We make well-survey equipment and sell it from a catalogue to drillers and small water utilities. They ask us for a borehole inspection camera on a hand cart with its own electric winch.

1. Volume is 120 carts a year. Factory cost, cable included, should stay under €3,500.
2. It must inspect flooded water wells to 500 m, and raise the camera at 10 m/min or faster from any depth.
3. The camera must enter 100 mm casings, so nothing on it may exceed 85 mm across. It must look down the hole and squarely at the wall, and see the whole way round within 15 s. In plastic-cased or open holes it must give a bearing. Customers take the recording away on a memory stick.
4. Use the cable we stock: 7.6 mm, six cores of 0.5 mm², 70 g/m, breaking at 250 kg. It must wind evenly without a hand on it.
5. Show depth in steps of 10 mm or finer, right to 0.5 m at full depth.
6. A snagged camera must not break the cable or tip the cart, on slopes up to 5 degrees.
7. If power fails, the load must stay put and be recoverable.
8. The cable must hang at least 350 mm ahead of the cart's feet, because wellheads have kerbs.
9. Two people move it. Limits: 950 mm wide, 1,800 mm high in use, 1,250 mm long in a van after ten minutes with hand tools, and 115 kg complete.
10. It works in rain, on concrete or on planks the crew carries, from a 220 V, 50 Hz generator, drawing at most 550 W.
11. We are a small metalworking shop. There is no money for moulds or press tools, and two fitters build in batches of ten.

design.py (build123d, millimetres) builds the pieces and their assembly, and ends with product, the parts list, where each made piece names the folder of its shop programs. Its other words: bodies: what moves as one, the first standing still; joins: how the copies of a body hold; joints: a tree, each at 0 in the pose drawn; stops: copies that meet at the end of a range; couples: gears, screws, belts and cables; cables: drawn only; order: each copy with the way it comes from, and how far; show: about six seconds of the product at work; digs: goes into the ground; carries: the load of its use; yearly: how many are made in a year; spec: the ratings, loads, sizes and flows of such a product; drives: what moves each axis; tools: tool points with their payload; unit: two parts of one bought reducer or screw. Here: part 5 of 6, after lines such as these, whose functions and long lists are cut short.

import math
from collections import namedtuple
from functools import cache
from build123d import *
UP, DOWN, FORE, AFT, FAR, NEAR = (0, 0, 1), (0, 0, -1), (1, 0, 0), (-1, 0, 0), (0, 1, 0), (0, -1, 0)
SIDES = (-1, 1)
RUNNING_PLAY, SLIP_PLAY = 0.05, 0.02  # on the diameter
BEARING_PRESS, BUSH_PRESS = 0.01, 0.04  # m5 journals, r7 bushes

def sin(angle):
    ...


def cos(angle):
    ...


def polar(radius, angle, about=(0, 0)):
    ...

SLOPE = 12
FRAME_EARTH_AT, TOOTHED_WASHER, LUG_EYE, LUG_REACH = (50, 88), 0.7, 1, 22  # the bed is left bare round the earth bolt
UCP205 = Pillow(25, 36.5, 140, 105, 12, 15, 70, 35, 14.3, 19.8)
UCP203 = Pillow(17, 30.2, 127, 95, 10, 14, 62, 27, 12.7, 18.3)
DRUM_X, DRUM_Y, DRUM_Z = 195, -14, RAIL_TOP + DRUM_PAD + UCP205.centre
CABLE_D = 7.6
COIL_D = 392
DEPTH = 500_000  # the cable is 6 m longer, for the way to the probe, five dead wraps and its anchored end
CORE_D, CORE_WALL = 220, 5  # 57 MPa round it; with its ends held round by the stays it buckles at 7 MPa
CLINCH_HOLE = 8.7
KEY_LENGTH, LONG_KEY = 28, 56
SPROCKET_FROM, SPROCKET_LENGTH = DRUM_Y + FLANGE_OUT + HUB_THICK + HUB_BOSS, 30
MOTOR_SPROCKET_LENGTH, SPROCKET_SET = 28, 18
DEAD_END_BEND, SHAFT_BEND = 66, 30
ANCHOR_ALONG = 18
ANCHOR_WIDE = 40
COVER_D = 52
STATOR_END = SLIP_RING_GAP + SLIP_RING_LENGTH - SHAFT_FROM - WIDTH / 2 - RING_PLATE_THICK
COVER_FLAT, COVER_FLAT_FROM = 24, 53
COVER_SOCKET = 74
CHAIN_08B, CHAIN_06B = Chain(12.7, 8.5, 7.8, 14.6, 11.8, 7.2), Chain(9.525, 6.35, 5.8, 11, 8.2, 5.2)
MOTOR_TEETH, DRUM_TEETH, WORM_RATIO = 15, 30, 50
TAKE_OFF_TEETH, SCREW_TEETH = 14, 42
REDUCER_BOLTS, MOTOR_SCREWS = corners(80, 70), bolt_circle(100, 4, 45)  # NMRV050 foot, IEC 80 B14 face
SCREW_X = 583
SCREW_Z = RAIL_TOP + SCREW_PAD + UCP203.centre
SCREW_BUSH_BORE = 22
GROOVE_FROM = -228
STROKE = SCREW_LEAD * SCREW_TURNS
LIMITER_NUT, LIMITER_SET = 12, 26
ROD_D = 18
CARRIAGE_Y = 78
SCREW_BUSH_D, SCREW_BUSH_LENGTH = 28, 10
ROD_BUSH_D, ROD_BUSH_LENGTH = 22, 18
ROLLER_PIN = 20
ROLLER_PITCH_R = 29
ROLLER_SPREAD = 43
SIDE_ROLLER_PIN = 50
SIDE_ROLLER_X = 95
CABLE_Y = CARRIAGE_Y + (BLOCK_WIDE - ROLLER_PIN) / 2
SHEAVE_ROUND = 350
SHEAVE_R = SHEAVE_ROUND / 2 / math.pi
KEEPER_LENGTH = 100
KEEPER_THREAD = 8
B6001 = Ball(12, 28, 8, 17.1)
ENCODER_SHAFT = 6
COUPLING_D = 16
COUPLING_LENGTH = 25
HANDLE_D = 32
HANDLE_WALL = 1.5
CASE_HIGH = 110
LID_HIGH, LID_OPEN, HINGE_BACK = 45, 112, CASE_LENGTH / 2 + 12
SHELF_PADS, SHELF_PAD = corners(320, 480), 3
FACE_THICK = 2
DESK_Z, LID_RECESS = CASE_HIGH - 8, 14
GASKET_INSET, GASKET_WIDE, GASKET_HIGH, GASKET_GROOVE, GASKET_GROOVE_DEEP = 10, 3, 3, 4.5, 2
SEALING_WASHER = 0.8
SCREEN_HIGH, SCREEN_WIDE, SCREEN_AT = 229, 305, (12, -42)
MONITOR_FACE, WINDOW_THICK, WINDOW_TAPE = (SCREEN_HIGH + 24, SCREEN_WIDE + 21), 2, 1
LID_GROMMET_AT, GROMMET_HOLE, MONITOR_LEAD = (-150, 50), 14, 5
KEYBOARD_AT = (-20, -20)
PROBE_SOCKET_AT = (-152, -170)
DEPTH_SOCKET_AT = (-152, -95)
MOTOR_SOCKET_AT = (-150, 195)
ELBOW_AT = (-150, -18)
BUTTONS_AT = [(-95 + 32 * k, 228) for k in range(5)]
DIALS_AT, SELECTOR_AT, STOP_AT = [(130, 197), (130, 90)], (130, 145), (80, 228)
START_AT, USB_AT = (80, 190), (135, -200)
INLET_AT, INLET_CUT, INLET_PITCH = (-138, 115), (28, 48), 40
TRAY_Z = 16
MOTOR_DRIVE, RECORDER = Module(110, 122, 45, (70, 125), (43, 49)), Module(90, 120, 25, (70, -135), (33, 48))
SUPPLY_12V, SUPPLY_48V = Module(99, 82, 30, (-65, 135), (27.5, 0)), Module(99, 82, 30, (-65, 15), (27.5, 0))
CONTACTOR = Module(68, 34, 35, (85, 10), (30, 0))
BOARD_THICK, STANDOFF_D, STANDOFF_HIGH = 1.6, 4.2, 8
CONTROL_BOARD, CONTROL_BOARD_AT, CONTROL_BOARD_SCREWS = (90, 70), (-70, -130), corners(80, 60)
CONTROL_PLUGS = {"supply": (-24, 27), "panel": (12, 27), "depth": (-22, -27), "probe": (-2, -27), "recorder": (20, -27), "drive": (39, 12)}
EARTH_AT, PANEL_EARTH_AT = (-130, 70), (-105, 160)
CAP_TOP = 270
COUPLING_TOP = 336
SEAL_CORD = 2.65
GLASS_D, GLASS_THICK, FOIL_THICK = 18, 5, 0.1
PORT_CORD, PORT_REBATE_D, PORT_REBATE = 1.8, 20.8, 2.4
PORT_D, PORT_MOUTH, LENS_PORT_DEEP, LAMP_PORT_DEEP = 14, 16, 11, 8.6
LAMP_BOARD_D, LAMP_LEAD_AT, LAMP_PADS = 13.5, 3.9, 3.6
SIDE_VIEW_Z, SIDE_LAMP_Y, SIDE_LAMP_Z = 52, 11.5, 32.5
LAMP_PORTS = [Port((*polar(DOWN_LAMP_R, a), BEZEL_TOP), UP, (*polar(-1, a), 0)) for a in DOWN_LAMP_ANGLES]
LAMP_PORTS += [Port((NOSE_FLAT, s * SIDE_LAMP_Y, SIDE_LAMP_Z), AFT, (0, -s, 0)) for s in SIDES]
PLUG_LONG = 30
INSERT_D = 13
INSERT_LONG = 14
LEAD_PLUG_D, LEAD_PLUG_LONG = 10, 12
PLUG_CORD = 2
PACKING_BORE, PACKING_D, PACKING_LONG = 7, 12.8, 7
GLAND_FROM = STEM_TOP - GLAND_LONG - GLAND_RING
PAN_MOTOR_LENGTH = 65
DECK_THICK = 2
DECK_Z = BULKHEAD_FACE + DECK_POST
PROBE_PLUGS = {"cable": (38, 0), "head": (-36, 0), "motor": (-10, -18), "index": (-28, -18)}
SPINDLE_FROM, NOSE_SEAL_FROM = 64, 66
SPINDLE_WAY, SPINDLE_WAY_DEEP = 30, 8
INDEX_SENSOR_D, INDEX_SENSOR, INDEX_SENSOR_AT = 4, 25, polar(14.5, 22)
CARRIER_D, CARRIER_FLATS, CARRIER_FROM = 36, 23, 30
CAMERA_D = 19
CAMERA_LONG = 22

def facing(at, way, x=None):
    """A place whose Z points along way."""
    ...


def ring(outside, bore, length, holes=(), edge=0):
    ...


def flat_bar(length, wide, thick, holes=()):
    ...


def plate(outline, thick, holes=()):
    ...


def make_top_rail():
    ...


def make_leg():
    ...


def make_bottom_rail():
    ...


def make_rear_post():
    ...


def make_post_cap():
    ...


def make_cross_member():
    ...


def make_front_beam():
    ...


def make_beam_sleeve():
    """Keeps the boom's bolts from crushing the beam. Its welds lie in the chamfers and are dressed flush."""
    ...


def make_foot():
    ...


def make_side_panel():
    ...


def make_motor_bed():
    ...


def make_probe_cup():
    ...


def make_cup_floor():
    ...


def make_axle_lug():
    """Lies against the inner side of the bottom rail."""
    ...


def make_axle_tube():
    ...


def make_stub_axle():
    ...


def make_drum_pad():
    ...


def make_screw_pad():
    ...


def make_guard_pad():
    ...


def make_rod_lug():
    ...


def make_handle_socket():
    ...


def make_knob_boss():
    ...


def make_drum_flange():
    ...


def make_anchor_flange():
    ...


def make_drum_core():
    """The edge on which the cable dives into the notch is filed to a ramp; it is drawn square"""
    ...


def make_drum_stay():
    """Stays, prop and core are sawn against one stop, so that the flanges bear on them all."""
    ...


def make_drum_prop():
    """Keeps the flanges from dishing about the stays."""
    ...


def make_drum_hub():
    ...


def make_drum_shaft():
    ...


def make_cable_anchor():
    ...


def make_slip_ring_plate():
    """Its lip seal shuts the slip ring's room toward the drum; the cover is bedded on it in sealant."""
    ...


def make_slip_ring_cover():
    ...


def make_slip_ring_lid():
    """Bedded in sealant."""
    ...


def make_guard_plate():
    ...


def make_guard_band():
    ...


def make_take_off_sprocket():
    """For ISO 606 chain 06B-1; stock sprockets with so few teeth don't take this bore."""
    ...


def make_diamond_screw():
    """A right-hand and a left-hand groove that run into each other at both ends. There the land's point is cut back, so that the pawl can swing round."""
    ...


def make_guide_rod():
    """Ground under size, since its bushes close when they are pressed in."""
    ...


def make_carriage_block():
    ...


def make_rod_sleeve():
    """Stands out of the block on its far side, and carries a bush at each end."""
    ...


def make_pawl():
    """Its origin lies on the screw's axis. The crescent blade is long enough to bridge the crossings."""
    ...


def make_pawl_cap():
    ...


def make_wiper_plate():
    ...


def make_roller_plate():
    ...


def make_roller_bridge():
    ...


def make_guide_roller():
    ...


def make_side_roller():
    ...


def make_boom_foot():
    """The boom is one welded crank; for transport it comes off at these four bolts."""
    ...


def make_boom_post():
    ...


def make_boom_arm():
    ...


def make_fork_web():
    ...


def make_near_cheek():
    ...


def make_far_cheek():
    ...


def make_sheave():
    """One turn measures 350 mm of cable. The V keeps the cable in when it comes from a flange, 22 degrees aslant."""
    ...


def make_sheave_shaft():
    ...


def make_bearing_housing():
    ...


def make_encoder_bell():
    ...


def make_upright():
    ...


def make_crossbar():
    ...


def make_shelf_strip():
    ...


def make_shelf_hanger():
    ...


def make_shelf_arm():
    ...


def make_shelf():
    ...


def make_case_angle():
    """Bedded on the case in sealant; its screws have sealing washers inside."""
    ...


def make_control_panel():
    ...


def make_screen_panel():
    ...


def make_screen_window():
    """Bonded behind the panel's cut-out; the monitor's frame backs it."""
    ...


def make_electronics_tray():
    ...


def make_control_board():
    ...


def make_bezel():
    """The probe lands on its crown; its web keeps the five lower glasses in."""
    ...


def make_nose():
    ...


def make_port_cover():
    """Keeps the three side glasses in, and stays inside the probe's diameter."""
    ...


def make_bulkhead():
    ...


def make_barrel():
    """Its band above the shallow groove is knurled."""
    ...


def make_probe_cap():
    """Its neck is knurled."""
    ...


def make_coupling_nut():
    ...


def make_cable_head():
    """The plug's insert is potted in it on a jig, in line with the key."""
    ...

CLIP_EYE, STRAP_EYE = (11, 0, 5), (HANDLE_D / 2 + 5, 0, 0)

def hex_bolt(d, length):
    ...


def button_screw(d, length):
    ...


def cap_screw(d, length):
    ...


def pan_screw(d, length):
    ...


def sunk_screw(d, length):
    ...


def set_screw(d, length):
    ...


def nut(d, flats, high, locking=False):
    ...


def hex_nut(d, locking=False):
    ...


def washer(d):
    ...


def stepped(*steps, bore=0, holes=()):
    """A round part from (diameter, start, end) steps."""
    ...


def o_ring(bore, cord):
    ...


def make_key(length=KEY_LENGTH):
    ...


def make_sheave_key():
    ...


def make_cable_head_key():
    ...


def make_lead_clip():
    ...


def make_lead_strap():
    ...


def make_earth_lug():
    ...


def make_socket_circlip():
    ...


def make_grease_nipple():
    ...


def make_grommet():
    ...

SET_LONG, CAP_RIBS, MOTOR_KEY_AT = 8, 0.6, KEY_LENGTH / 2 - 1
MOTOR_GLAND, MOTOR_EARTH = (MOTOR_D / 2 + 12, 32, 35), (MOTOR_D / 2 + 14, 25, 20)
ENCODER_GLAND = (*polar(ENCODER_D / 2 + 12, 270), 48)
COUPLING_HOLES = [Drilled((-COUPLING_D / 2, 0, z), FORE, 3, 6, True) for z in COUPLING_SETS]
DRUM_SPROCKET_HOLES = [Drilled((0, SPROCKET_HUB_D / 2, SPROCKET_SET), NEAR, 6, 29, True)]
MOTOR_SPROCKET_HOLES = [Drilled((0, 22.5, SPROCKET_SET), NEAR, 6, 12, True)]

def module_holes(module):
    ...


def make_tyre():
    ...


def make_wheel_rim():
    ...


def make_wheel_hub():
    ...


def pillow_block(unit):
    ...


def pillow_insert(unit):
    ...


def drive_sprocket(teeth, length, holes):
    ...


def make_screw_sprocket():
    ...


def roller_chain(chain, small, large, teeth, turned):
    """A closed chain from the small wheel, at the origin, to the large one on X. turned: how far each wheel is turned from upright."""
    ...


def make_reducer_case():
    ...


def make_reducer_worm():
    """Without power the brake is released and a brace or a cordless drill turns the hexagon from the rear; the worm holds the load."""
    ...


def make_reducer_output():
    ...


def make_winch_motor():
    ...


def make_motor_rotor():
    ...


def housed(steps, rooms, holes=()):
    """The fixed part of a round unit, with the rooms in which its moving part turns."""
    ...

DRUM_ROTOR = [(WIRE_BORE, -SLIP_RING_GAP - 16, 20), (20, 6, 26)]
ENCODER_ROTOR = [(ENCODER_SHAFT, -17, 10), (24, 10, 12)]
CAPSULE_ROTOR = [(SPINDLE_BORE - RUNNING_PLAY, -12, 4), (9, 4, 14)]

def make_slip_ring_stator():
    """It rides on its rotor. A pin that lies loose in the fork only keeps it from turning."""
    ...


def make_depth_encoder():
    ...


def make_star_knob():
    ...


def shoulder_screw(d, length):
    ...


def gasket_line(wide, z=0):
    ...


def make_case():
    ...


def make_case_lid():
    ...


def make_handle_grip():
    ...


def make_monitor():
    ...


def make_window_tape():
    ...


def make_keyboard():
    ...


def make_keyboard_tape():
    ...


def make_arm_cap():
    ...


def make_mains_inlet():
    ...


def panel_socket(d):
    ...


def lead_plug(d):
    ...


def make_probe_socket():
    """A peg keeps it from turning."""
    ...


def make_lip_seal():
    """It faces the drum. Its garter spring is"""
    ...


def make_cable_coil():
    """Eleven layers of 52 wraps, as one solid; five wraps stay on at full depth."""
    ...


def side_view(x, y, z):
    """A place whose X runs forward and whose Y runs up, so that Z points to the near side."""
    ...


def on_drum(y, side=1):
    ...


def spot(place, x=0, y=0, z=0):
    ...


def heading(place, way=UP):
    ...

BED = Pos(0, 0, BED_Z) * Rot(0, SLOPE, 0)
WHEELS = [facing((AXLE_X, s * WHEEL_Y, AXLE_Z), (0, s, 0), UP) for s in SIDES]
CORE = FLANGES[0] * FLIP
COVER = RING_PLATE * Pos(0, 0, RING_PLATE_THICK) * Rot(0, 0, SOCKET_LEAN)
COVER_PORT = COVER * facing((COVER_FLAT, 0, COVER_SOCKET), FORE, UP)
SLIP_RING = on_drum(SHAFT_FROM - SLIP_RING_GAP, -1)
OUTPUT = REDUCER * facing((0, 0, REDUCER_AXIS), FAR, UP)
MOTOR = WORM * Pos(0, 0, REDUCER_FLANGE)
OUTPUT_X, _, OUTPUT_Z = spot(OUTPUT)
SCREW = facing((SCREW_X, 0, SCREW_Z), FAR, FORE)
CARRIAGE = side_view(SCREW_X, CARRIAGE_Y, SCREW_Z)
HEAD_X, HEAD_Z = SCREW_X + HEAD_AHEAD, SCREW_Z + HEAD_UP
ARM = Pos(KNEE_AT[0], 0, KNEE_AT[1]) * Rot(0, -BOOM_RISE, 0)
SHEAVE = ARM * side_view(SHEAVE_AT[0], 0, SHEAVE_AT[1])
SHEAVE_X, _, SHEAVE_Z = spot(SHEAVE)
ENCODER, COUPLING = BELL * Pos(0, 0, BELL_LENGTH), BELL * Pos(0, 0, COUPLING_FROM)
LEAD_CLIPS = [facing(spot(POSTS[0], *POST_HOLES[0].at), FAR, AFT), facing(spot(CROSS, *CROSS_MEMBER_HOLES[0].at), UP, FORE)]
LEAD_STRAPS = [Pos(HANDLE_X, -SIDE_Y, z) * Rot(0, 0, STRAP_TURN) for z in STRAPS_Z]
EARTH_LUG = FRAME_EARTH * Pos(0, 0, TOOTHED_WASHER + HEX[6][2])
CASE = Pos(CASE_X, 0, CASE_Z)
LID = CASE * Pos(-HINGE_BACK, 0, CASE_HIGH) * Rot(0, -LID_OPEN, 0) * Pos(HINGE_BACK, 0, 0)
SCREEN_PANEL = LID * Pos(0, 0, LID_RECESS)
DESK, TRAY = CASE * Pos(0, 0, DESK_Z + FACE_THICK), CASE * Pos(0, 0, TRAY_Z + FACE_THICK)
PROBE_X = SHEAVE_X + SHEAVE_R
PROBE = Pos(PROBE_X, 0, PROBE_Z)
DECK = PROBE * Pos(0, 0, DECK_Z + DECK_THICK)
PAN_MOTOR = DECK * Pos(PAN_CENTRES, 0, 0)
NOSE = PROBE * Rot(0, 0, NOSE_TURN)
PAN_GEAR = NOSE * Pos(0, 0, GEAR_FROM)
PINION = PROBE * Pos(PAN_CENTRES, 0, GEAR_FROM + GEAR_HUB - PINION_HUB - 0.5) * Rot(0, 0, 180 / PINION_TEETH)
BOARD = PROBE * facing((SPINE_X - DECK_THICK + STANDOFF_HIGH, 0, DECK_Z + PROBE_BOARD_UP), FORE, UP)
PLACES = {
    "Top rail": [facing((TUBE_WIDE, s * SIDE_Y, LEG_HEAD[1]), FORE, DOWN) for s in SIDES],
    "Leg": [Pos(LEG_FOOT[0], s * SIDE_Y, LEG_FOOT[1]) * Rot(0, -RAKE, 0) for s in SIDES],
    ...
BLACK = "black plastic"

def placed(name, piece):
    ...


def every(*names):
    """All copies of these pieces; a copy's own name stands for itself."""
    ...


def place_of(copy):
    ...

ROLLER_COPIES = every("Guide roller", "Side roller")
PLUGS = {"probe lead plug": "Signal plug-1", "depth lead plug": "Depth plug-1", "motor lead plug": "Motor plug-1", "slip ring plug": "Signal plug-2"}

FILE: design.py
BODIES = {
    "frame": every("Top rail"),
    "near wheel": ["Tyre-1", "Wheel rim-1", "Wheel hub-1"],
    "far wheel": ["Tyre-2", "Wheel rim-2", "Wheel hub-2"],
    "drum": every("Drum flange", "Anchor flange", "Drum core", "Drum stay", "Stay screw", "Core screw", "Drum prop", "Flange nut", "Drum hub", "Hub screw",
                  "Hub set screw", "Drum shaft", "Key-1", "Long key", "Cable anchor", "Anchor screw, thread lock", "Cable coil", "Drum bearing insert",
                  "Insert set screw-1", "Insert set screw-2", "Drum sprocket", "Take off sprocket", "Sprocket set screw-1", "Sprocket set screw-2",
                  "Slip ring rotor", "Slip ring set screw", "Shaft packing"),
    "reducer output": every("Reducer output", "Motor sprocket", "Key-2", "Sprocket set screw-3"),
    "winch rotor": every("Winch motor rotor", "Reducer worm"),
    "diamond screw": every("Diamond screw", "Screw bearing insert", "Insert set screw-3", "Insert set screw-4", "Screw sprocket", "Limiter ring", "Sprocket set screw-4"),
    "carriage": every("Carriage block", "Screw bush", "Rod sleeve", "Rod bush", "Grease nipple", "Pawl", "Pawl cap", "Pawl cap screw", "Wiper plate",
                      "Wiper screw", "Roller plate", "Roller plate bolt", "Roller bridge", "Bridge screw", "Guide roller screw", "Side roller screw"),
    **{copy.lower().replace("-", " "): [copy] for copy in ROLLER_COPIES},
    "sheave": every("Sheave", "Sheave shaft", "Sheave key", "Sheave bearing inner", "Encoder coupling", "Coupling set screw", "Encoder shaft"),
    "lid": every("Case lid", "Screen panel", "Panel gasket-2", "Lid washer", "Lid screw", "Window tape", "Screen window", "Monitor", "Monitor stud",
                 "Monitor spacer", "Monitor nut", "Grommet"),
    **{name: [copy] for name, copy in PLUGS.items()},
    "probe": every("Barrel", "Bulkhead", "Probe cap", "Shell seal", "Probe socket", "Socket circlip", "Probe plug", "Cable head", "Cable head key", "Plug seal",
                   "Coupling nut", "Cable packing", "Anchor cone", "Anchor cup", "Gland ring", "Gland seal", "Cable tail", "Rotary seal ring", "Rotary seal",
                   "Pan bush", "Thrust bearing upper", "Thrust cap", "Thrust cap screw", "Index sensor", "Pan motor", "Pan motor screw", "Deck post",
                   "Probe chassis", "Deck screw", "Head slip ring stator", "Capsule screw", "Probe standoff", "Probe board", "Probe board screw"),
    "head": every("Pan spindle", "Thrust bearing lower", "Pan gear", "Gear set screw", "Index pin", "Spindle clip", "Head slip ring rotor", "Camera carrier",
                  "Carrier screw", "Camera", "Camera set screw", "Nose", "Nose seal", "Nose screw", "Lamp board", "Seat foil", "Port glass", "Glass seal",
                  "Bezel", "Bezel screw", "Port cover", "Port cover screw"),
    "pan pinion": every("Pan pinion", "Pinion set screw", "Pan motor shaft"),
}


def joint(kind, name, on, place, axis, moves=None, **more):
    return {"name": name, "type": kind, "on": on, "moves": moves or name, "at": spot(place), "axis": axis, **more}


PAY_OUT = math.radians((COIL_D - CABLE_D) / 2)
UNPLUGGED, HOIST = 450, 140
JOINTS = [
    joint("hinge", "near wheel", "frame", WHEELS[0], FAR),
    joint("hinge", "far wheel", "frame", WHEELS[1], FAR),
    joint("hinge", "drum", "frame", on_drum(DRUM_Y), FAR),
    joint("hinge", "reducer output", "frame", OUTPUT, FAR),
    joint("hinge", "winch rotor", "frame", MOTOR, heading(MOTOR)),
    joint("hinge", "diamond screw", "frame", SCREW, FAR),
    joint("slide", "carriage", "frame", CARRIAGE, FAR, range=[GROOVE_FROM - CARRIAGE_Y, GROOVE_FROM + STROKE - CARRIAGE_Y]),
    *[joint("hinge", copy.lower().replace("-", " "), "carriage", place_of(copy), heading(place_of(copy))) for copy in ROLLER_COPIES],
    joint("hinge", "sheave", "frame", SHEAVE, FAR),
    # The cable leaves the groove of the sheave, which the boom carries.
    joint("cord", "depth", "frame", Pos(PROBE_X, 0, SHEAVE_Z), DOWN, "probe", range=[-HOIST, DEPTH]),
    joint("hinge", "head pan", "probe", PAN_GEAR, UP, "head"),
    joint("hinge", "pan pinion", "probe", PINION, UP),
    # Each plug is held by its own screwed collar, which is undone before it is pulled
    *[joint("slide", name, "frame", place_of(copy), heading(place_of(copy)), range=[0, UNPLUGGED], comes_out=True) for name, copy in PLUGS.items()],
    joint("hinge", "lid", "frame", CASE * Pos(-HINGE_BACK, 0, CASE_HIGH), FAR, range=[0, LID_OPEN], after=dict.fromkeys(list(PLUGS)[:3], UNPLUGGED)),
]


# ================================================================ order of assembly
def put(what, way=None, travel=60, **more):
    copies = every(what) if isinstance(what, str) else every(*what)
    return {"put": copies, **({"from": way, "travel": travel} if way else {}), **more}


def fit(*names, travel=40, way=UP):
    """Each copy goes in along its own axis; those that go in the same way share a step."""
    ways = {}
    for copy in every(*names):
        ways.setdefault(tuple(round(v, 6) + 0.0 for v in heading(place_of(copy), way)), []).append(copy)
    return [put(copies, along, travel) for along, copies in ways.items()]


def group(name, *steps):
    return {"group": name, "steps": steps}


def side_frame(k):
    inward = (0, -SIDES[k - 1], 0)
    return group(f"side frame {k}", put(f"Rear post-{k}"), put(f"Top rail-{k}", FORE), put(f"Bottom rail-{k}", FORE), put(f"Leg-{k}", FORE), put(f"Foot-{k}", DOWN),
                 put(f"Rod lug-{k}", DOWN), put([f"{pad} pad-{n}" for pad in ("Drum", "Screw") for n in (k, k + 2)], UP), put(f"Post cap-{k}", UP),
                 put(f"Handle socket-{k}", UP), put(f"Knob boss-{k}", AFT), put(f"Axle lug-{k}", inward), put(f"Side panel-{k}", [-v for v in inward]))


ORDER = [
    side_frame(1), side_frame(2),
    group("beam", put("Front beam"), *fit("Beam sleeve")),
    group("cup", put("Probe cup"), put("Cup floor", DOWN)),
    group("chassis", put("@side frame 1"), put("Cross member", FAR), put("@beam", FAR), put("@side frame 2", FAR), put("Motor bed", heading(BED, DOWN)),
          put("Guard pad", UP), put("@cup", FAR), put("Axle tube", NEAR, 700), *fit("Stub axle", travel=60)),
    put("@chassis"), *fit("Frame earth bolt", "Frame earth washer-1"), *fit("Frame earth nut-1"), *fit("Frame earth lug"), *fit("Frame earth washer-2"),
    *fit("Frame earth nut-2"),
    put(["Tyre-1", "Wheel rim-1", "Wheel hub-1"], NEAR, 130), put(["Tyre-2", "Wheel rim-2", "Wheel hub-2"], FAR, 130), *fit("Wheel washer"), *fit("Wheel nut"),
    group("gearmotor", put(["Reducer case", "Reducer worm", "Reducer output"]), put(["Winch motor", "Winch motor rotor"], heading(MOTOR)),
          *[put(bolt, path=[heading(MOTOR, (0, 0, -21)), heading(MOTOR, (x, 2 * y, 0))]) for bolt, (x, y) in zip(every("Motor bolt"), MOTOR_SCREWS)],
          *fit("Key-2", way=FORE), put("Motor sprocket", FAR), *fit("Sprocket set screw-3")),
    put("@gearmotor", path=[heading(BED, (0, 0, 40)), heading(BED, (-260, 0, 0)), [0, 0, 600]]), *fit("Reducer washer"), *fit("Reducer bolt"),
    *[put(copy, path=[heading(BED, (0, 0, 16)), heading(BED, (x / 2, y, 0)), heading(BED, (0, 0, 700))])
      for copy, (x, y) in zip(every("Reducer nut"), REDUCER_BOLTS)],
    *fit("Lead clip"), *fit("Clip screw"),
    group("near flange", put("Anchor flange"), *fit(*every("Flange nut")[:6]), *fit("Cable anchor"), *fit("Anchor screw, thread lock")),
    group("far flange", put("Drum flange"), *fit(*every("Flange nut")[6:])),
    group("keyed shaft", put("Drum shaft"), put(["Key-1", "Long key"], UP)),
    group("core", put("Drum core"), put("Drum stay", FAR, 450), *fit("Core screw")),
    # Before the core goes on, a draw cord is laid through shaft and prop, under the slack anchor and into the core's notch.
    group("drum", put("@near flange"), *fit("Drum hub-1"), *fit(*every("Hub screw")[:6]), put("@keyed shaft", FAR, 160), put("Drum prop", FAR, 560),
          put("@core", FAR, 560), put("@far flange", FAR, 160), *fit("Stay screw"), *fit("Drum hub-2", travel=160), *fit(*every("Hub screw")[6:]),
          *fit("Hub set screw", travel=14), put("Drum sprocket", FAR, 130), *fit("Sprocket set screw-1"), put("Take off sprocket", FAR, 110), *fit("Sprocket set screw-2"),
          put(["Drum pillow block-1", "Drum bearing insert-1"], NEAR, 80), put(["Drum pillow block-2", "Drum bearing insert-2"], FAR, 80),
          *fit("Insert set screw-1", "Insert set screw-2")),
    put("@drum", UP, 400), *fit("Drum bearing washer"), *fit("Drum bearing bolt", travel=60), put("Drive chain", in_place="wound"),
    group("carriage", put("Carriage block"), *fit("Screw bush", way=DOWN), *fit("Rod sleeve", travel=50), *fit("Rod bush", way=DOWN), *fit("Grease nipple"),
          *fit("Wiper plate"), *fit("Wiper screw"),
          put("Roller plate", FAR), *fit("Roller plate bolt", travel=60), *fit("Guide roller"), *fit("Guide roller screw"), *fit("Roller bridge", travel=80),
          *fit("Bridge screw"), *fit("Side roller", travel=80), *fit("Side roller screw", travel=80)),
    group("level-wind", put("Diamond screw"), put("@carriage", FAR, 320), *fit("Pawl", travel=60), *fit("Pawl cap"), *fit("Pawl cap screw"),
          put("Guide rod", NEAR, 600), put(["Screw sprocket", "Limiter ring"], FAR, 130), *fit("Sprocket set screw-4"),
          put(["Screw pillow block-1", "Screw bearing insert-1"], NEAR), put(["Screw pillow block-2", "Screw bearing insert-2"], FAR),
          *fit("Insert set screw-3", "Insert set screw-4")),
    # Set in this order by their slots: the screw's pillow blocks until the carriage runs free, the drum's for the level-wind chain, the reducer
    # for the drive chain. Each chain is closed with a connecting link.
    put("@level-wind", FORE, 400), *fit("Screw bearing washer"), *fit("Screw bearing bolt"), *fit("Rod screw"), put("Level wind chain", in_place="wound"),
    # The guard covers the chains from above and outside; toward the drum they lie open.
    group("guard", put("Guard plate"), put("Guard band", UP, 120)),
    put("@guard", UP, 350), *fit("Guard screw"),
    # The cable's end is drawn in by the cord and out of the shaft, and the anchor's screws are tightened from outside. The carriage is set to the
    # near flange before winding. The packing is pushed over the jacket into the shaft; on its dry side the cores are plugged to the slip ring's rotor.
    put("Cable coil", in_place="wound"), put("Shaft packing", NEAR, 100),
    group("seal plate", put("Slip ring plate"), put("Lip seal", FAR)),
    put("@seal plate", NEAR), *fit("Plate screw"), put(["Slip ring stator", "Slip ring rotor"], NEAR), *fit("Slip ring set screw-1"),
    *fit("Slip ring cover", travel=80), *fit("Cover screw"), *fit("Torque pin", "Signal socket-2"), *fit("Slip ring lid"), *fit("Slip ring lid screw"),
    put("Dust cap", NEAR),
    group("near housing", put("Bearing housing-1"), put(["Sheave bearing outer-1", "Sheave bearing inner-1"], FAR)),
    group("far housing", put("Bearing housing-2"), put(["Sheave bearing outer-2", "Sheave bearing inner-2"], NEAR)),
    group("keyed sheave shaft", put("Sheave shaft"), *fit("Sheave key", way=FORE)),
    group("sheave", put("Sheave"), put("@keyed sheave shaft", FAR, 120), put("@near housing", NEAR), put("@far housing", FAR)),
    group("counter", put("Encoder bell"), put(["Depth encoder", "Encoder shaft"], FAR), *fit("Encoder screw")),
    group("boom", put("Boom foot"), put("Boom post", FORE), *fit("Boom arm"), *fit("Fork web"), put("Near cheek", NEAR), put("Far cheek", FAR),
          put("@sheave", heading(ARM, FORE), 180), put("Encoder coupling", FAR), put("@counter", FAR), *fit("Housing screw", "Bell screw"), *fit("Coupling set screw"),
          put("Keeper pin", NEAR, 130), put("Keeper knob", FAR)),
    put("@boom", FORE, 200), *fit("Boom washer"), *fit("Boom bolt", travel=70), *fit("Boom nut"),
    group("handle", put("Upright-1"), put("Crossbar", FAR), put("Upright-2", FAR), put("Shelf strip", FORE), *fit("Tube cap")),
    put("@handle", UP, 400), *fit("Star knob"), put("Lead strap", in_place="tied"),
    group("shelf", put("Shelf"), put("Case nut", DOWN), put("Shelf arm", DOWN), put("Shelf hanger", AFT), put("Arm cap", path=[[12, 0, 0], [0, 0, -40]])),
    put("@shelf", FORE), *fit("Shelf bolt"), *fit("Shelf nut"), put("Shelf pad", UP),
    group("tray", put("Electronics tray"), put("Control standoff", DOWN), *fit("Earth screw-1"), *fit("Earth nut-1"),
          *fit("Motor controller", "Video recorder", "Case supply", "Probe supply", "Contactor", "Control board"), *fit("Module screw, thread lock", "Control board screw")),
    group("desk", put("Control panel"), *fit("Signal socket-1", "Depth socket", "Motor socket", "Monitor connector", "Push button", "Direction switch",
                                             "Stop button", "Start button", "USB socket", "Dial", "Mains inlet", "Keyboard tape", "Earth screw-2"),
          *fit("Small panel nut", "Large panel nut", "Earth nut-2", "Inlet screw", "Keyboard"), *fit("Inlet nut")),
    group("screen", put("Screen panel"), *fit("Monitor stud", "Grommet", way=DOWN), *fit("Window tape"), *fit("Screen window", "Monitor spacer"), *fit("Monitor"),
          *fit("Monitor nut")),
    group("control case", put(["Case", "Case lid", "Handle grip"]), *fit("Case angle", way=FAR), *fit("Angle washer"), *fit("Angle screw, thread lock"),
          *fit("Angle nut"), put("@tray", UP, 500), *fit("Tray screw"),
          *fit("Panel gasket-2"), put("@screen", heading(LID, DOWN), 450), *fit("Lid washer"), *fit("Lid screw"),
          put("Panel gasket-1", UP), put("@desk", UP, 450), *fit("Panel washer"), *fit("Panel screw")),
    put("@control case", UP, 100), *fit("Thumb screw"), *fit("Signal plug", "Depth plug", "Motor plug"),
    group("gear", put("Pan gear"), put("Index pin", UP)),
    group("cameras", put("Camera carrier"), *fit("Camera"), *fit("Camera set screw")),
    group("pan drive", put("Probe chassis"), *fit("Probe standoff", way=DOWN), put(["Pan motor", "Pan motor shaft"], UP, 140), *fit("Pan motor screw"),
          put("Pan pinion", DOWN), *fit("Pinion set screw"), put("Index sensor", UP, 130)),
    group("nose", put("Nose"), *fit("Lamp board"), *fit("Seat foil"), *fit("Port glass"), *fit("Glass seal"), put("Bezel", DOWN), *fit("Port cover"),
          *fit("Bezel screw", "Port cover screw")),
    group("cap", put("Probe cap"), put("Shell seal-2", DOWN)),
    group("socket", put("Probe socket"), put("Plug seal-3", UP)),
    group("gland", put("Gland ring"), put("Gland seal", DOWN), put("Cable packing", UP)),
    group("cable head", put("Cable head"), put("Cable head key", FORE), put("Plug seal-2", DOWN), put("Plug seal-1", DOWN), put("Coupling nut", UP, 180),
          put("Anchor cone", UP, 80), put("Anchor cup", UP, 80), put("@gland", UP), put("Cable tail", UP), put("Probe plug", DOWN)),
    # The board's lead is 80 longer than it is drawn. It hangs loose out of the neck while the cap is screwed on, is then plugged onto the
    # socket, and folds into the cap as the socket goes in. To open the probe, the socket comes out first.
    # Each slipper ring is folded to a kidney, let go in its groove, and sized with a mandrel.
    # Cameras and lamps are plugged to the head slip ring's leads under the spindle, and the slack folds beside the carrier as the nose goes on.
    group("probe", put("Bulkhead"), put("Pan bush", UP), put("Rotary seal-2", DOWN), put("Rotary seal ring-2", DOWN), put("Rotary seal-1", DOWN),
          put("Rotary seal ring-1", DOWN), put("Shell seal-1", UP), put("Pan spindle", DOWN, 90), put(["Thrust bearing lower", "Thrust bearing upper"], UP),
          put("Thrust cap", UP), *fit("Thrust cap screw"), put("@gear", UP), *fit("Spindle clip", way=AFT), *fit("Gear set screw"),
          *fit("Deck post"), put("@pan drive", UP), *fit("Deck screw", travel=130),
          put(["Head slip ring stator", "Head slip ring rotor"], UP, 140), *fit("Capsule screw", travel=130),
          put("Probe board", path=[[0.5, 0, 0], [0, 0, 12], [2.5, 0, 0], [0, 0, 120]]),
          *fit("Probe board screw", travel=50), put("Nose seal", DOWN), put("@cameras", DOWN), *fit("Carrier screw", travel=60), put("@nose", DOWN, 100),
          *fit("Nose screw"), put("Barrel", UP, 180), put("@cap", UP, 80), put("@socket", UP), put("Socket circlip", UP), put("@cable head", UP)),
    put("@probe", FORE, 150),
]


# ================================================================ wiring
def lead(d, *points, finish="black rubber"):
    return {"d": d, "finish": finish, "through": points}


def run(body, place, *points):
    """Points of a lead in a place's own coordinates; three more numbers give its direction there."""
    return [[body, spot(place, *p[:3]), *([heading(place, p[3:])] if p[3:] else [])] for p in points]


def below(at, depth=26):
    """The terminal of a part in the control panel."""
    return (*at, -depth, *DOWN)


def terminal(module, x, y):
    return (module.at[0] + x, module.at[1] + y, TRAY_Z + module.high - DESK_Z, *UP)


def drive_terminal(side, y):
    return (MOTOR_DRIVE.at[0] + side * MOTOR_DRIVE.length / 2, MOTOR_DRIVE.at[1] + y, -47, side, 0, 0)


def board_plug(name):
    return (*(Vector(CONTROL_BOARD_AT) + Vector(*CONTROL_PLUGS[name], TRAY_Z + STANDOFF_HIGH - FACE_THICK + BOARD_THICK - DESK_Z)), *UP)


def case_wire(d, start, end, *via, level=-42, finish="grey plastic"):
    """Under the panel: out of one terminal, along one level, and into the other."""
    def bend(at, toward):
        way = Vector(at[3:5]) if at[5] == 0 else (Vector(toward[:2]) - Vector(at[:2])).normalized()
        return Vector(*at[:2], level) + way * 3.5 * d, way

    (first, out), (last, back) = bend(start, (*via, end)[0]), bend(end, (start, *via)[-1])
    points = [start, (*first, *out), *[(x, y, level) for x, y in via], (*last, *-back), (*end[:3], *-Vector(end[3:]))]
    return lead(d, *run("frame", DESK, *points), finish=finish)


def head_wire(d, x, y, *points):
    """From the slip ring's rotor down the hollow spindle."""
    top, foot = DECK_Z + DECK_THICK + CAPSULE_ROTOR[0][1], SPINDLE_FROM + SPINDLE_WAY_DEEP + 2
    return lead(d, *run("head", NOSE, (x, y, top, *DOWN), (x, y, foot, *DOWN), *points), finish="grey plastic")

def lamp_wire(port, pad):
    """Down a flat of the carrier and through the well to the back of a lamp board."""
    board = facing(port.at, -Vector(port.along), port.leads)
    side, across = math.copysign(1, port.at[0]), math.copysign(1, port.at[1])
    x, y, end = side * (13.4 + pad / 2), across * (2 if port.along == UP else 1), spot(board, LAMP_LEAD_AT, pad * LAMP_PADS / 2, -LAMP_PORT_DEEP)
    return head_wire(0.8, side * (1.8 + pad / 2), 0.8 * y, (side * 7, y, SPINDLE_FROM + 5 + pad / 2, side, 0, 0), (x, y, SPINDLE_FROM, *DOWN),
                     (x, y + across * 7, SIDE_VIEW_Z, *DOWN), (x, y + across * 7, end[2] + 10, *DOWN), (*end, *-Vector(port.along)))


WORLD = Location()
CLIMB, FALL = 24, 10
LEAVES = polar((COIL_D - CABLE_D) / 2, 90 - FALL, (DRUM_X, DRUM_Z))
MAIN_CABLE = lead(
    CABLE_D,
    *run("carriage", WORLD, (LEAVES[0], CABLE_Y, LEAVES[1], cos(FALL), 0, -sin(FALL)), (HEAD_X - SIDE_ROLLER_X, CABLE_Y, HEAD_Z + 9, cos(FALL), 0, -sin(FALL)),
         (HEAD_X - ROLLER_SPREAD, CABLE_Y, HEAD_Z, *FORE), (HEAD_X + ROLLER_SPREAD, CABLE_Y, HEAD_Z, *FORE),
         (HEAD_X + SIDE_ROLLER_X, CABLE_Y, HEAD_Z + 20, cos(CLIMB), -0.15, sin(CLIMB))),
    *run("frame", side_view(SHEAVE_X, 0, SHEAVE_Z), *[(*polar(SHEAVE_R, a), 0, *polar(1, a - 90), 0) for a in (90 + CLIMB, 76, 38, 0)]),
    *run("probe", PROBE, (0, 0, GLAND_FROM, *DOWN)))
EARTH = "green plastic"
TRAY_STUD, PANEL_STUD = (*EARTH_AT, TRAY_Z + 8 - DESK_Z, *UP), below(PANEL_EARTH_AT, 10)

# Mains comes by a loose three-core cord with a 30 mA residual-current plug
# The control panel is sealed, and rain runs off it through the case's weep slots. Panel and walls give off the 25 W lost inside at a rise of 10 K.
# Rails: 220 V 5 A from the fused, switched inlet to the case supply and, through the stop button and the contactor, to the motor controller and
#   the probe supply. The start button closes the contactor, which holds itself; after a stop or a loss of mains it stays open.
#   180 V 5 A: controller -> motor socket -> motor lead -> winch motor (2.8 A rated, limited to 1.9 A); its brake output and the earth share that lead.
#   From the motor a strap takes the earth to the chassis; the handle has it through its bare sockets and their clamping screws.
#   12 V 4.2 A: case supply -> monitor and control board; control board -> recorder -> keyboard and USB socket, and -> depth lead -> depth encoder.
#   Buttons and the lamp dial go to the control board, the speed dial to the motor controller, and the direction switch to both.
#   The controller runs each way only while the control board closes its limit input for that way. The board opens it 5 m under the depth zero
#   (from there the probe is inched), at zero, at 500 m and when the sheave stands still, and after a stop until the switch has been at off.
#   48 V 0.8 A: probe supply -> probe socket -> probe lead -> drum slip ring -> main cable -> probe board, which gets 38 V at 0.29 A at most.
#   The second pair is RS-485 from the control board, the third video to the recorder.
#   12 V 0.5 A in the probe, twice. First converter on the probe board -> head slip ring -> both cameras, four down lamps and two side lamps, 0.34 A with the logic.
#   Second converter -> index sensor, and -> H-bridge -> pan motor, 0.45 A when it stalls.
CABLES = [
    MAIN_CABLE,
    # the main cable's dead end, in its jacket: through the core, under the anchor and down the shaft
    lead(CABLE_D, *run("drum", CORE, *[(*polar(DEAD_END_BEND, a, ((CORE_D + CABLE_D) / 2 - DEAD_END_BEND, 0)), CABLE_D / 2, *polar(1, a + 90), 0) for a in (0, 45, 90)],
                       (ANCHOR_ALONG - ANCHOR_WIDE / 2, DEAD_END_BEND, CABLE_D / 2, *AFT), (-SHAFT_BEND - DEAD_END_BEND / 2, DEAD_END_BEND / 2, 20, 0, -1, 0.2),
                       (-SHAFT_BEND, 0, SHAFT_BEND, *FORE), (0, 0, 0, *DOWN)), *run("drum", SLIP_RING, (0, 0, DRUM_ROTOR[0][1], *UP))),
    # the slip ring's stator leads are soldered to the seated socket through the cover's open end
    lead(3, *run("frame", COVER, (-7, 0, STATOR_END, *UP), (-7, 0, COVER_SOCKET - 12, *UP), (COVER_FLAT - 12, 0, COVER_SOCKET, *FORE))),
    # dust cap's chain
    lead(1.5, *run("frame", PLACES["Dust cap"][0], (0, 0, 100 - COVER_D / 2, *DOWN), (0, 0, 14, *DOWN)), finish="steel"),
    # probe lead
    lead(6, *run("probe lead plug", DESK, (*PROBE_SOCKET_AT, 42, *UP)),
         *run("frame", WORLD, (75, -225, 1305), (70, -292, 1220), (75, -322, 1080), (130, -345, 850), (250, -375, 670), (292, -385, 560), (250, -390, 492),
              (130, -390, 520), (62, -390, 620), (92, -390, 684)), *run("slip ring plug", COVER_PORT, (0, 0, 42, *DOWN))),
    # motor lead
    lead(7, *run("motor lead plug", DESK, (*MOTOR_SOCKET_AT, 42, *UP)),
         *run("frame", WORLD, (85, 120, 1325), (80, -40, 1350), (70, -215, 1320), (40, -310, 1225), (10, -345, 1100), (-5, -302, 940)),
         *[point for strap in LEAD_STRAPS for point in run("frame", strap, (*STRAP_EYE, *DOWN))], *run("frame", WORLD, (6, -267, 580, *DOWN)),
         *run("frame", LEAD_CLIPS[0], (*CLIP_EYE, *NEAR)), *run("frame", LEAD_CLIPS[1], (*CLIP_EYE, *FAR)),
         *run("frame", WORLD, (130, -70, 268), (320, -45, 250), (520, 10, 245)), *run("frame", MOTOR, (*MOTOR_GLAND, *NEAR))),
    # earth strap of 4 mm2, from the motor's earth terminal to the chassis
    lead(4, *run("frame", MOTOR, (*MOTOR_EARTH, *FAR)), *run("frame", EARTH_LUG, (30, 30, 110), (LUG_REACH + 25, 4, 30, *DOWN), (LUG_REACH, 0, 3, *AFT)), finish=EARTH),
    # depth lead
    lead(5, *run("depth lead plug", DESK, (*DEPTH_SOCKET_AT, 42, *UP)),
         *run("frame", WORLD, (105, -30, 1345), (200, 140, 1320), (300, 290, 1215), (350, 325, 1050), (425, 310, 895), (640, 250, 840), (860, 170, 857), (960, 150, 903),
              (1076, 135, 985)), *run("frame", ENCODER, (*ENCODER_GLAND, *-Vector(ENCODER_GLAND[:2]).normalized()))),
    # monitor lead
    lead(MONITOR_LEAD, *run("frame", DESK, (ELBOW_AT[0], ELBOW_AT[1] + 17, 9, *FAR)), *run("lid", SCREEN_PANEL, (*LID_GROMMET_AT, -3, *UP), (*LID_GROMMET_AT, 4, *UP),
         (SCREEN_AT[0] - MONITOR_FACE[0] / 2, LID_GROMMET_AT[1], 21, *FORE))),
    # mains, motor power and earth in the case
    case_wire(4, below((INLET_AT[0], INLET_AT[1] + 2)), terminal(SUPPLY_12V, -20, -20)),
    case_wire(4, below((INLET_AT[0] + 6, INLET_AT[1] + 16)), below((STOP_AT[0] - 4, STOP_AT[1])), (-30, 200)),
    case_wire(3, below((STOP_AT[0] + 4, STOP_AT[1])), terminal(CONTACTOR, 20, 8), level=-37),
    case_wire(2.5, below((STOP_AT[0], STOP_AT[1] - 4)), below((START_AT[0], START_AT[1] + 3)), level=-36),
    case_wire(2.5, below((START_AT[0], START_AT[1] - 3)), terminal(CONTACTOR, -5, 8), level=-37),
    case_wire(3, terminal(CONTACTOR, 26, -8), drive_terminal(1, -45), (150, 40), level=-40),
    case_wire(3, terminal(CONTACTOR, -24, 8), terminal(SUPPLY_48V, 20, 25), level=-37),
    case_wire(5, drive_terminal(-1, 25), below(MOTOR_SOCKET_AT, 12), level=-49),
    case_wire(2.5, below((INLET_AT[0], INLET_AT[1] - 14)), TRAY_STUD, finish=EARTH),
    case_wire(2.5, below((INLET_AT[0] - 8, INLET_AT[1] + 16)), PANEL_STUD, level=-36, finish=EARTH),
    case_wire(2.5, PANEL_STUD, below((MOTOR_SOCKET_AT[0] + 5, MOTOR_SOCKET_AT[1] - 5), 12), level=-24, finish=EARTH),
    # low voltage and signals in the case
    case_wire(3, terminal(SUPPLY_48V, -35, -25), below((PROBE_SOCKET_AT[0] - 3, PROBE_SOCKET_AT[1] + 3), 12)),
    case_wire(3, board_plug("probe"), below((PROBE_SOCKET_AT[0] + 3, PROBE_SOCKET_AT[1] + 2), 12)),
    case_wire(3, terminal(RECORDER, -30, -45), below((PROBE_SOCKET_AT[0], PROBE_SOCKET_AT[1] - 4), 12)),
    case_wire(3, board_plug("depth"), below(DEPTH_SOCKET_AT, 12), level=-48),
    case_wire(3, terminal(SUPPLY_12V, 10, -36), board_plug("supply"), level=-46),
    case_wire(3, board_plug("recorder"), terminal(RECORDER, -30, -20)),
    case_wire(3, terminal(SUPPLY_12V, 30, -36), below((ELBOW_AT[0], ELBOW_AT[1] + 3), 12), level=-28),
    case_wire(3, terminal(RECORDER, -30, 20), below((ELBOW_AT[0], ELBOW_AT[1] - 3), 12), level=-28),
    case_wire(3, terminal(RECORDER, -30, 45), below(KEYBOARD_AT, 0), level=-20),
    case_wire(3, terminal(RECORDER, 30, -45), below(USB_AT, 22)),
    *[case_wire(2, below(at), board_plug("panel"), level=-35) for at in BUTTONS_AT],
    case_wire(2, below(DIALS_AT[1], 22), board_plug("panel"), level=-35),
    case_wire(2, below(DIALS_AT[0], 22), drive_terminal(1, -10), (150, 150), level=-36),
    case_wire(2, below(SELECTOR_AT), drive_terminal(1, -20), (142, 120), level=-47),
    case_wire(2, below((SELECTOR_AT[0] - 4, SELECTOR_AT[1])), board_plug("panel"), level=-33),
    case_wire(2, board_plug("drive"), drive_terminal(-1, -50), (0, 0), level=-47),
    # in the probe
    lead(4, *run("probe", PROBE, (0, 0, GLAND_FROM, *DOWN), (0, 0, COUPLING_TOP - PLUG_LONG + INSERT_LONG, *DOWN))),
    lead(3, *run("probe", PLACES["Probe socket"][0], (0, 0, -LEAD_PLUG_LONG, *DOWN)), *run("probe", PROBE, (3, 0, CAP_TOP - 2, *DOWN)),
         *run("probe", BOARD, (*PROBE_PLUGS["cable"], BOARD_THICK, *DOWN))),
    *[lead(d, *run("probe", BOARD * Pos(*PROBE_PLUGS["motor"]), (pin, 0, BOARD_THICK, *UP), (26 + pin, 8, 16)),
           *run("probe", PAN_MOTOR, (0, tag, PAN_MOTOR_LENGTH, *DOWN)), finish=finish)
      for d, pin, tag, finish in ((1, 3, 5, "red plastic"), (1, 5, -5, BLACK), (2, -2, 0, "grey plastic"))],
    lead(2.5, *run("probe", BOARD, (*PROBE_PLUGS["head"], BOARD_THICK, *UP)), *run("probe", DECK, (2, 0, 18, *DOWN))),
    lead(2, *run("probe", PLACES["Index sensor"][0], (0, 0, INDEX_SENSOR, *UP)), *run("probe", DECK, (11.5, 14, 30)),
         *run("probe", BOARD, (*PROBE_PLUGS["index"], BOARD_THICK, *DOWN))),
    head_wire(2, 0, 1.1, (-6, 1.1, 67.5, *AFT), (-16, 1.1, 57, *DOWN), (CARRIER_FLATS / 2 - CAMERA_LONG, 1.1, SIDE_VIEW_Z, *FORE)),
    head_wire(2, 0, -1.1, (-7, -1.1, 67.5, *AFT), (-16, -1.1, 56, *DOWN), (-16, -1.1, 43, *DOWN), (-CAMERA_D / 2, 0, 36, *FORE)),
    *[lamp_wire(port, pad) for port in LAMP_PORTS for pad in SIDES],
]


def winding(drum):
    """The sheave and the guide rollers run with the cable."""
    roller = math.degrees(drum * PAY_OUT / ROLLER_PITCH_R)
    return {"drum": drum, "sheave": drum * PAY_OUT * 360 / SHEAVE_ROUND, "guide roller 1": roller, "guide roller 2": -roller, "guide roller 3": roller}


if __name__ == "__main__":
    assembly = Compound(children=[
        *placed("Top rail", make_top_rail()),  # Top rail
        *placed("Leg", make_leg()),  # Leg
        *placed("Bottom rail", make_bottom_rail()),  # Bottom rail
        *placed("Rear post", make_rear_post()),  # Rear post
        *placed("Post cap", make_post_cap()),  # Post cap
        *placed("Cross member", make_cross_member()),  # Cross member
        *placed("Front beam", make_front_beam()),  # Front beam
        *placed("Beam sleeve", make_beam_sleeve()),  # Beam sleeve
        *placed("Foot", make_foot()),  # Foot
        *placed("Side panel", make_side_panel()),  # Side panel
        *placed("Motor bed", make_motor_bed()),  # Motor bed
        *placed("Probe cup", make_probe_cup()),  # Probe cup
        *placed("Cup floor", make_cup_floor()),  # Cup floor
        *placed("Axle lug", make_axle_lug()),  # Axle lug
        *placed("Axle tube", make_axle_tube()),  # Axle tube
        *placed("Stub axle", make_stub_axle()),  # Stub axle
        *placed("Drum pad", make_drum_pad()),  # Drum pad
        *placed("Screw pad", make_screw_pad()),  # Screw pad
        *placed("Guard pad", make_guard_pad()),  # Guard pad
        *placed("Rod lug", make_rod_lug()),  # Rod lug
        *placed("Handle socket", make_handle_socket()),  # Handle socket
        *placed("Knob boss", make_knob_boss()),  # Knob boss
        *placed("Lead clip", make_lead_clip()),  # Lead clip
        *placed("Clip screw", pan_screw(4.2, 9.5)),  # Clip screw
        *placed("Lead strap", make_lead_strap()),  # Lead strap
        *placed("Frame earth bolt", hex_bolt(6, 20)),  # Frame earth bolt
        *placed("Frame earth washer", ring(11, 6.4, TOOTHED_WASHER)),  # Frame earth washer
        *placed("Frame earth nut", hex_nut(6)),  # Frame earth nut
        *placed("Frame earth lug", make_earth_lug()),  # Frame earth lug
        *placed("Tyre", make_tyre()),  # Tyre
        *placed("Wheel rim", make_wheel_rim()),  # Wheel rim
        *placed("Wheel hub", make_wheel_hub()),  # Wheel hub
        *placed("Wheel washer", washer(16)),  # Wheel washer
        *placed("Wheel nut", hex_nut(16, locking=True)),  # Wheel nut
        *placed("Drum flange", make_drum_flange()),  # Drum flange
        *placed("Anchor flange", make_anchor_flange()),  # Anchor flange
        *placed("Drum core", make_drum_core()),  # Drum core
        *placed("Drum stay", make_drum_stay()),  # Drum stay
        *placed("Stay screw", button_screw(8, 25)),  # Stay screw
        *placed("Core screw", sunk_screw(4, 16)),  # Core screw
        *placed("Drum prop", make_drum_prop()),  # Drum prop
        *placed("Flange nut", stepped((11, 0, 4), (CLINCH_HOLE, -0.9, 0), bore=6)),  # Flange nut
        *placed("Drum hub", make_drum_hub()),  # Drum hub
        *placed("Hub screw", button_screw(6, 20)),  # Hub screw
        *placed("Drum shaft", make_drum_shaft()),  # Drum shaft
        *placed("Key", make_key()),  # Key
        *placed("Long key", make_key(LONG_KEY)),  # Long key
        *placed("Cable anchor", make_cable_anchor()),  # Cable anchor
        *placed("Anchor screw, thread lock", sunk_screw(6, 20)),  # Anchor screw, thread lock
        *placed("Grommet", make_grommet()),  # Grommet
        *placed("Cable coil", make_cable_coil()),  # Cable coil
        *placed("Drum pillow block", pillow_block(UCP205)),  # Drum pillow block
        *placed("Drum bearing insert", pillow_insert(UCP205)),  # Drum bearing insert
        *placed("Drum bearing washer", washer(12)),  # Drum bearing washer
        *placed("Drum bearing bolt", hex_bolt(12, 35)),  # Drum bearing bolt
        *placed("Drum sprocket", drive_sprocket(DRUM_TEETH, SPROCKET_LENGTH, DRUM_SPROCKET_HOLES)),  # Drum sprocket
        *placed("Take off sprocket", make_take_off_sprocket()),  # Take off sprocket
        *placed("Motor sprocket", drive_sprocket(MOTOR_TEETH, MOTOR_SPROCKET_LENGTH, MOTOR_SPROCKET_HOLES)),  # Motor sprocket
        *placed("Hub set screw", set_screw(6, SET_LONG)),  # Hub set screw
        *placed("Sprocket set screw", set_screw(6, SET_LONG)),  # Sprocket set screw
        *placed("Insert set screw", set_screw(6, SET_LONG)),  # Insert set screw
        *placed("Slip ring plate", make_slip_ring_plate()),  # Slip ring plate
        *placed("Lip seal", make_lip_seal()),  # Lip seal
        *placed("Shaft packing", ring(PACKING_D, PACKING_BORE, PACKING_LONG)),  # Shaft packing
        *placed("Plate screw", button_screw(6, 20)),  # Plate screw
        *placed("Slip ring cover", make_slip_ring_cover()),  # Slip ring cover
        *placed("Cover screw", button_screw(4, 16)),  # Cover screw
        *placed("Slip ring stator", make_slip_ring_stator()),  # Slip ring stator
        *placed("Slip ring rotor", stepped(*DRUM_ROTOR)),  # Slip ring rotor
        *placed("Slip ring set screw", set_screw(5, 6)),  # Slip ring set screw
        *placed("Torque pin", button_screw(5, 20)),  # Torque pin
        *placed("Slip ring lid", make_slip_ring_lid()),  # Slip ring lid
        *placed("Slip ring lid screw", pan_screw(3, 8)),  # Slip ring lid screw
        *placed("Dust cap", housed([(19, 0, 14)], [(16, 0, 10)])),  # Dust cap
        *placed("Reducer case", make_reducer_case()),  # Reducer case
        *placed("Reducer worm", make_reducer_worm()),  # Reducer worm
        *placed("Reducer output", make_reducer_output()),  # Reducer output
        *placed("Reducer washer", washer(8)),  # Reducer washer
        *placed("Reducer bolt", hex_bolt(8, 25)),  # Reducer bolt
        *placed("Reducer nut", hex_nut(8, locking=True)),  # Reducer nut
        *placed("Winch motor", make_winch_motor()),  # Winch motor
        *placed("Winch motor rotor", make_motor_rotor()),  # Winch motor rotor
        *placed("Motor bolt", hex_bolt(6, 20)),  # Motor bolt
        *placed("Drive chain", roller_chain(CHAIN_08B, (OUTPUT_X, OUTPUT_Z), (DRUM_X, DRUM_Z), (MOTOR_TEETH, DRUM_TEETH), (SLOPE, 0))),  # Drive chain
        *placed("Level wind chain", roller_chain(CHAIN_06B, (DRUM_X, DRUM_Z), (SCREW_X, SCREW_Z), (TAKE_OFF_TEETH, SCREW_TEETH), (0, 90))),  # Level wind chain
        *placed("Guard plate", make_guard_plate()),  # Guard plate
        *placed("Guard band", make_guard_band()),  # Guard band
        *placed("Guard screw", button_screw(6, 8)),  # Guard screw
        *placed("Diamond screw", make_diamond_screw()),  # Diamond screw
        *placed("Screw pillow block", pillow_block(UCP203)),  # Screw pillow block
        *placed("Screw bearing insert", pillow_insert(UCP203)),  # Screw bearing insert
        *placed("Screw bearing washer", washer(10)),  # Screw bearing washer
        *placed("Screw bearing bolt", hex_bolt(10, 30)),  # Screw bearing bolt
        *placed("Screw sprocket", make_screw_sprocket()),  # Screw sprocket
        *placed("Limiter ring", ring(62, 30, LIMITER_NUT)),  # Limiter ring
        *placed("Guide rod", make_guide_rod()),  # Guide rod
        *placed("Rod screw", cap_screw(6, 18)),  # Rod screw
        *placed("Carriage block", make_carriage_block()),  # Carriage block
        *placed("Screw bush", ring(SCREW_BUSH_D + BUSH_PRESS, SCREW_BUSH_BORE, SCREW_BUSH_LENGTH)),  # Screw bush
        *placed("Rod sleeve", make_rod_sleeve()),  # Rod sleeve
        *placed("Rod bush", ring(ROD_BUSH_D + BUSH_PRESS, ROD_D + RUNNING_PLAY, ROD_BUSH_LENGTH)),  # Rod bush
        *placed("Grease nipple", make_grease_nipple()),  # Grease nipple
        *placed("Pawl", make_pawl()),  # Pawl
        *placed("Pawl cap", make_pawl_cap()),  # Pawl cap
        *placed("Wiper plate", make_wiper_plate()),  # Wiper plate
        *placed("Wiper screw", button_screw(4, 10)),  # Wiper screw
        *placed("Pawl cap screw", button_screw(4, 10)),  # Pawl cap screw
        *placed("Roller plate", make_roller_plate()),  # Roller plate
        *placed("Roller plate bolt", hex_bolt(8, 50)),  # Roller plate bolt
        *placed("Roller bridge", make_roller_bridge()),  # Roller bridge
        *placed("Bridge screw", sunk_screw(5, 25)),  # Bridge screw
        *placed("Guide roller", make_guide_roller()),  # Guide roller
        *placed("Guide roller screw", shoulder_screw(10, ROLLER_PIN)),  # Guide roller screw
        *placed("Side roller", make_side_roller()),  # Side roller
        *placed("Side roller screw", shoulder_screw(12, SIDE_ROLLER_PIN)),  # Side roller screw
        *placed("Boom foot", make_boom_foot()),  # Boom foot
        *placed("Boom washer", washer(10)),  # Boom washer
        *placed("Boom bolt", hex_bolt(10, 50)),  # Boom bolt
        *placed("Boom nut", hex_nut(10, locking=True)),  # Boom nut
        *placed("Boom post", make_boom_post()),  # Boom post
        *placed("Boom arm", make_boom_arm()),  # Boom arm
        *placed("Fork web", make_fork_web()),  # Fork web
        *placed("Near cheek", make_near_cheek()),  # Near cheek
        *placed("Far cheek", make_far_cheek()),  # Far cheek
        *placed("Sheave", make_sheave()),  # Sheave
        *placed("Sheave shaft", make_sheave_shaft()),  # Sheave shaft
        *placed("Sheave key", make_sheave_key()),  # Sheave key
        *placed("Bearing housing", make_bearing_housing()),  # Bearing housing
        *placed("Sheave bearing outer", ring(B6001.outside, B6001.split + 0.1, B6001.wide)),  # Sheave bearing outer
        *placed("Sheave bearing inner", ring(B6001.split, B6001.bore, B6001.wide)),  # Sheave bearing inner
        *placed("Housing screw", button_screw(5, 12)),  # Housing screw
        *placed("Bell screw", button_screw(5, 16)),  # Bell screw
        *placed("Encoder bell", make_encoder_bell()),  # Encoder bell
        *placed("Depth encoder", make_depth_encoder()),  # Depth encoder
        *placed("Encoder shaft", stepped(*ENCODER_ROTOR)),  # Encoder shaft
        *placed("Encoder screw", cap_screw(3, 10)),  # Encoder screw
        *placed("Encoder coupling", ring(COUPLING_D, ENCODER_SHAFT, COUPLING_LENGTH, COUPLING_HOLES)),  # Encoder coupling
        *placed("Coupling set screw", set_screw(3, 4)),  # Coupling set screw
        *placed("Keeper pin", shoulder_screw(10, KEEPER_LENGTH)),  # Keeper pin
        *placed("Keeper knob", stepped((16, 0, 4), (30, 4, 16), bore=KEEPER_THREAD)),  # Keeper knob
        *placed("Upright", make_upright()),  # Upright
        *placed("Crossbar", make_crossbar()),  # Crossbar
        *placed("Tube cap", stepped((HANDLE_D - 2 * HANDLE_WALL + CAP_RIBS, -10, 0), (HANDLE_D, 0, 3))),  # Tube cap
        *placed("Star knob", make_star_knob()),  # Star knob
        *placed("Shelf strip", make_shelf_strip()),  # Shelf strip
        *placed("Shelf hanger", make_shelf_hanger()),  # Shelf hanger
        *placed("Shelf arm", make_shelf_arm()),  # Shelf arm
        *placed("Arm cap", make_arm_cap()),  # Arm cap
        *placed("Shelf", make_shelf()),  # Shelf
        *placed("Shelf pad", stepped((20, -SHELF_PAD, 0))),  # Shelf pad
        *placed("Case nut", hex_nut(6)),  # Case nut
        *placed("Case angle", make_case_angle()),  # Case angle
        *placed("Angle washer", ring(9, 4.3, SEALING_WASHER)),  # Angle washer
        *placed("Angle screw, thread lock", button_screw(4, 12)),  # Angle screw, thread lock
        *placed("Angle nut", hex_nut(4)),  # Angle nut
        *placed("Thumb screw", stepped((6, -12, 0), (20, 0, 10))),  # Thumb screw
        *placed("Shelf bolt", button_screw(8, 25)),  # Shelf bolt
        *placed("Shelf nut", hex_nut(8, locking=True)),  # Shelf nut
        *placed("Case", make_case()),  # Case
        *placed("Case lid", make_case_lid()),  # Case lid
        *placed("Handle grip", make_handle_grip()),  # Handle grip
        *placed("Control panel", make_control_panel()),  # Control panel
        *placed("Panel gasket", plate(gasket_line(GASKET_WIDE), GASKET_HIGH)),  # Panel gasket
        *placed("Screen panel", make_screen_panel()),  # Screen panel
        *placed("Panel washer", ring(9, 4.3, SEALING_WASHER)),  # Panel washer
        *placed("Panel screw", button_screw(4, 10)),  # Panel screw
        *placed("Lid washer", ring(9, 4.3, SEALING_WASHER)),  # Lid washer
        *placed("Lid screw", button_screw(4, 10)),  # Lid screw
        *placed("Window tape", make_window_tape()),  # Window tape
        *placed("Screen window", make_screen_window()),  # Screen window
        *placed("Monitor", make_monitor()),  # Monitor
        *placed("Monitor stud", stepped((3, 0, 12))),  # Monitor stud
        *placed("Monitor spacer", ring(6, 3.2, WINDOW_TAPE + WINDOW_THICK)),  # Monitor spacer
        *placed("Monitor nut", hex_nut(3)),  # Monitor nut
        *placed("Keyboard tape", make_keyboard_tape()),  # Keyboard tape
        *placed("Keyboard", make_keyboard()),  # Keyboard
        *placed("Signal socket", panel_socket(16)),  # Signal socket
        *placed("Depth socket", panel_socket(16)),  # Depth socket
        *placed("Motor socket", panel_socket(20)),  # Motor socket
        *placed("USB socket", stepped((20, -22, 0), (25, 0, 2), (23, 2, 9))),  # USB socket
        *placed("Signal plug", lead_plug(16)),  # Signal plug
        *placed("Depth plug", lead_plug(16)),  # Depth plug
        *placed("Motor plug", lead_plug(20)),  # Motor plug
        *placed("Monitor connector", stepped((16, -12, 0), (34, 0, 17))),  # Monitor connector
        *placed("Push button", stepped((16, -26, 0), (18, 0, 2), (13, 2, 3))),  # Push button
        *placed("Direction switch", stepped((16, -26, 0), (18, 0, 4), (12, 4, 12))),  # Direction switch
        *placed("Stop button", stepped((16, -26, 0), (18, 0, 8), (24, 8, 15))),  # Stop button
        *placed("Start button", stepped((16, -26, 0), (18, 0, 2), (13, 2, 3))),  # Start button
        *placed("Dial", stepped((20, -22, 0), (28, 0, 3), (22, 3, 18))),  # Dial
        *placed("Small panel nut", nut(16, 19, 3)),  # Small panel nut
        *placed("Large panel nut", nut(20, 24, 3)),  # Large panel nut
        *placed("Mains inlet", make_mains_inlet()),  # Mains inlet
        *placed("Inlet screw", pan_screw(3, 10)),  # Inlet screw
        *placed("Inlet nut", hex_nut(3, locking=True)),  # Inlet nut
        *placed("Earth screw", button_screw(4, 10)),  # Earth screw
        *placed("Earth nut", hex_nut(4)),  # Earth nut
        *placed("Electronics tray", make_electronics_tray()),  # Electronics tray
        *placed("Tray screw", button_screw(4, 8)),  # Tray screw
        *placed("Motor controller", flat_bar(*MOTOR_DRIVE[:3], module_holes(MOTOR_DRIVE))),  # Motor controller
        *placed("Video recorder", flat_bar(*RECORDER[:3], module_holes(RECORDER))),  # Video recorder
        *placed("Case supply", flat_bar(*SUPPLY_12V[:3], module_holes(SUPPLY_12V))),  # Case supply
        *placed("Probe supply", flat_bar(*SUPPLY_48V[:3], module_holes(SUPPLY_48V))),  # Probe supply
        *placed("Contactor", flat_bar(*CONTACTOR[:3], module_holes(CONTACTOR))),  # Contactor
        *placed("Module screw, thread lock", pan_screw(3, 6)),  # Module screw, thread lock
        *placed("Control board", make_control_board()),  # Control board
        *placed("Control standoff", ring(STANDOFF_D, 3, STANDOFF_HIGH)),  # Control standoff
        *placed("Control board screw", pan_screw(3, 6)),  # Control board screw
        *placed("Bezel", make_bezel()),  # Bezel
        *placed("Bezel screw", button_screw(4, 8)),  # Bezel screw
        *placed("Port glass", stepped((GLASS_D, 0, GLASS_THICK))),  # Port glass
        *placed("Seat foil", ring(GLASS_D, PORT_D, FOIL_THICK)),  # Seat foil
        *placed("Glass seal", o_ring(17.5, PORT_CORD)),  # Glass seal
        *placed("Nose", make_nose()),  # Nose
        *placed("Nose seal", o_ring(33.5, SEAL_CORD)),  # Nose seal
        *placed("Nose screw", sunk_screw(4, 12)),  # Nose screw
        *placed("Port cover", make_port_cover()),  # Port cover
        *placed("Port cover screw", button_screw(3, 6)),  # Port cover screw
        *placed("Bulkhead", make_bulkhead()),  # Bulkhead
        *placed("Barrel", make_barrel()),  # Barrel
        *placed("Probe cap", make_probe_cap()),  # Probe cap
        *placed("Shell seal", o_ring(60, SEAL_CORD)),  # Shell seal
        *placed("Probe socket", make_probe_socket()),  # Probe socket
        *placed("Socket circlip", make_socket_circlip()),  # Socket circlip
        *placed("Probe plug", stepped((INSERT_D - RUNNING_PLAY, -1, INSERT_LONG))),  # Probe plug
        *placed("Cable head", make_cable_head()),  # Cable head
        *placed("Cable head key", make_cable_head_key()),  # Cable head key
        *placed("Plug seal", o_ring(19, PLUG_CORD)),  # Plug seal
        *placed("Coupling nut", make_coupling_nut()),  # Coupling nut
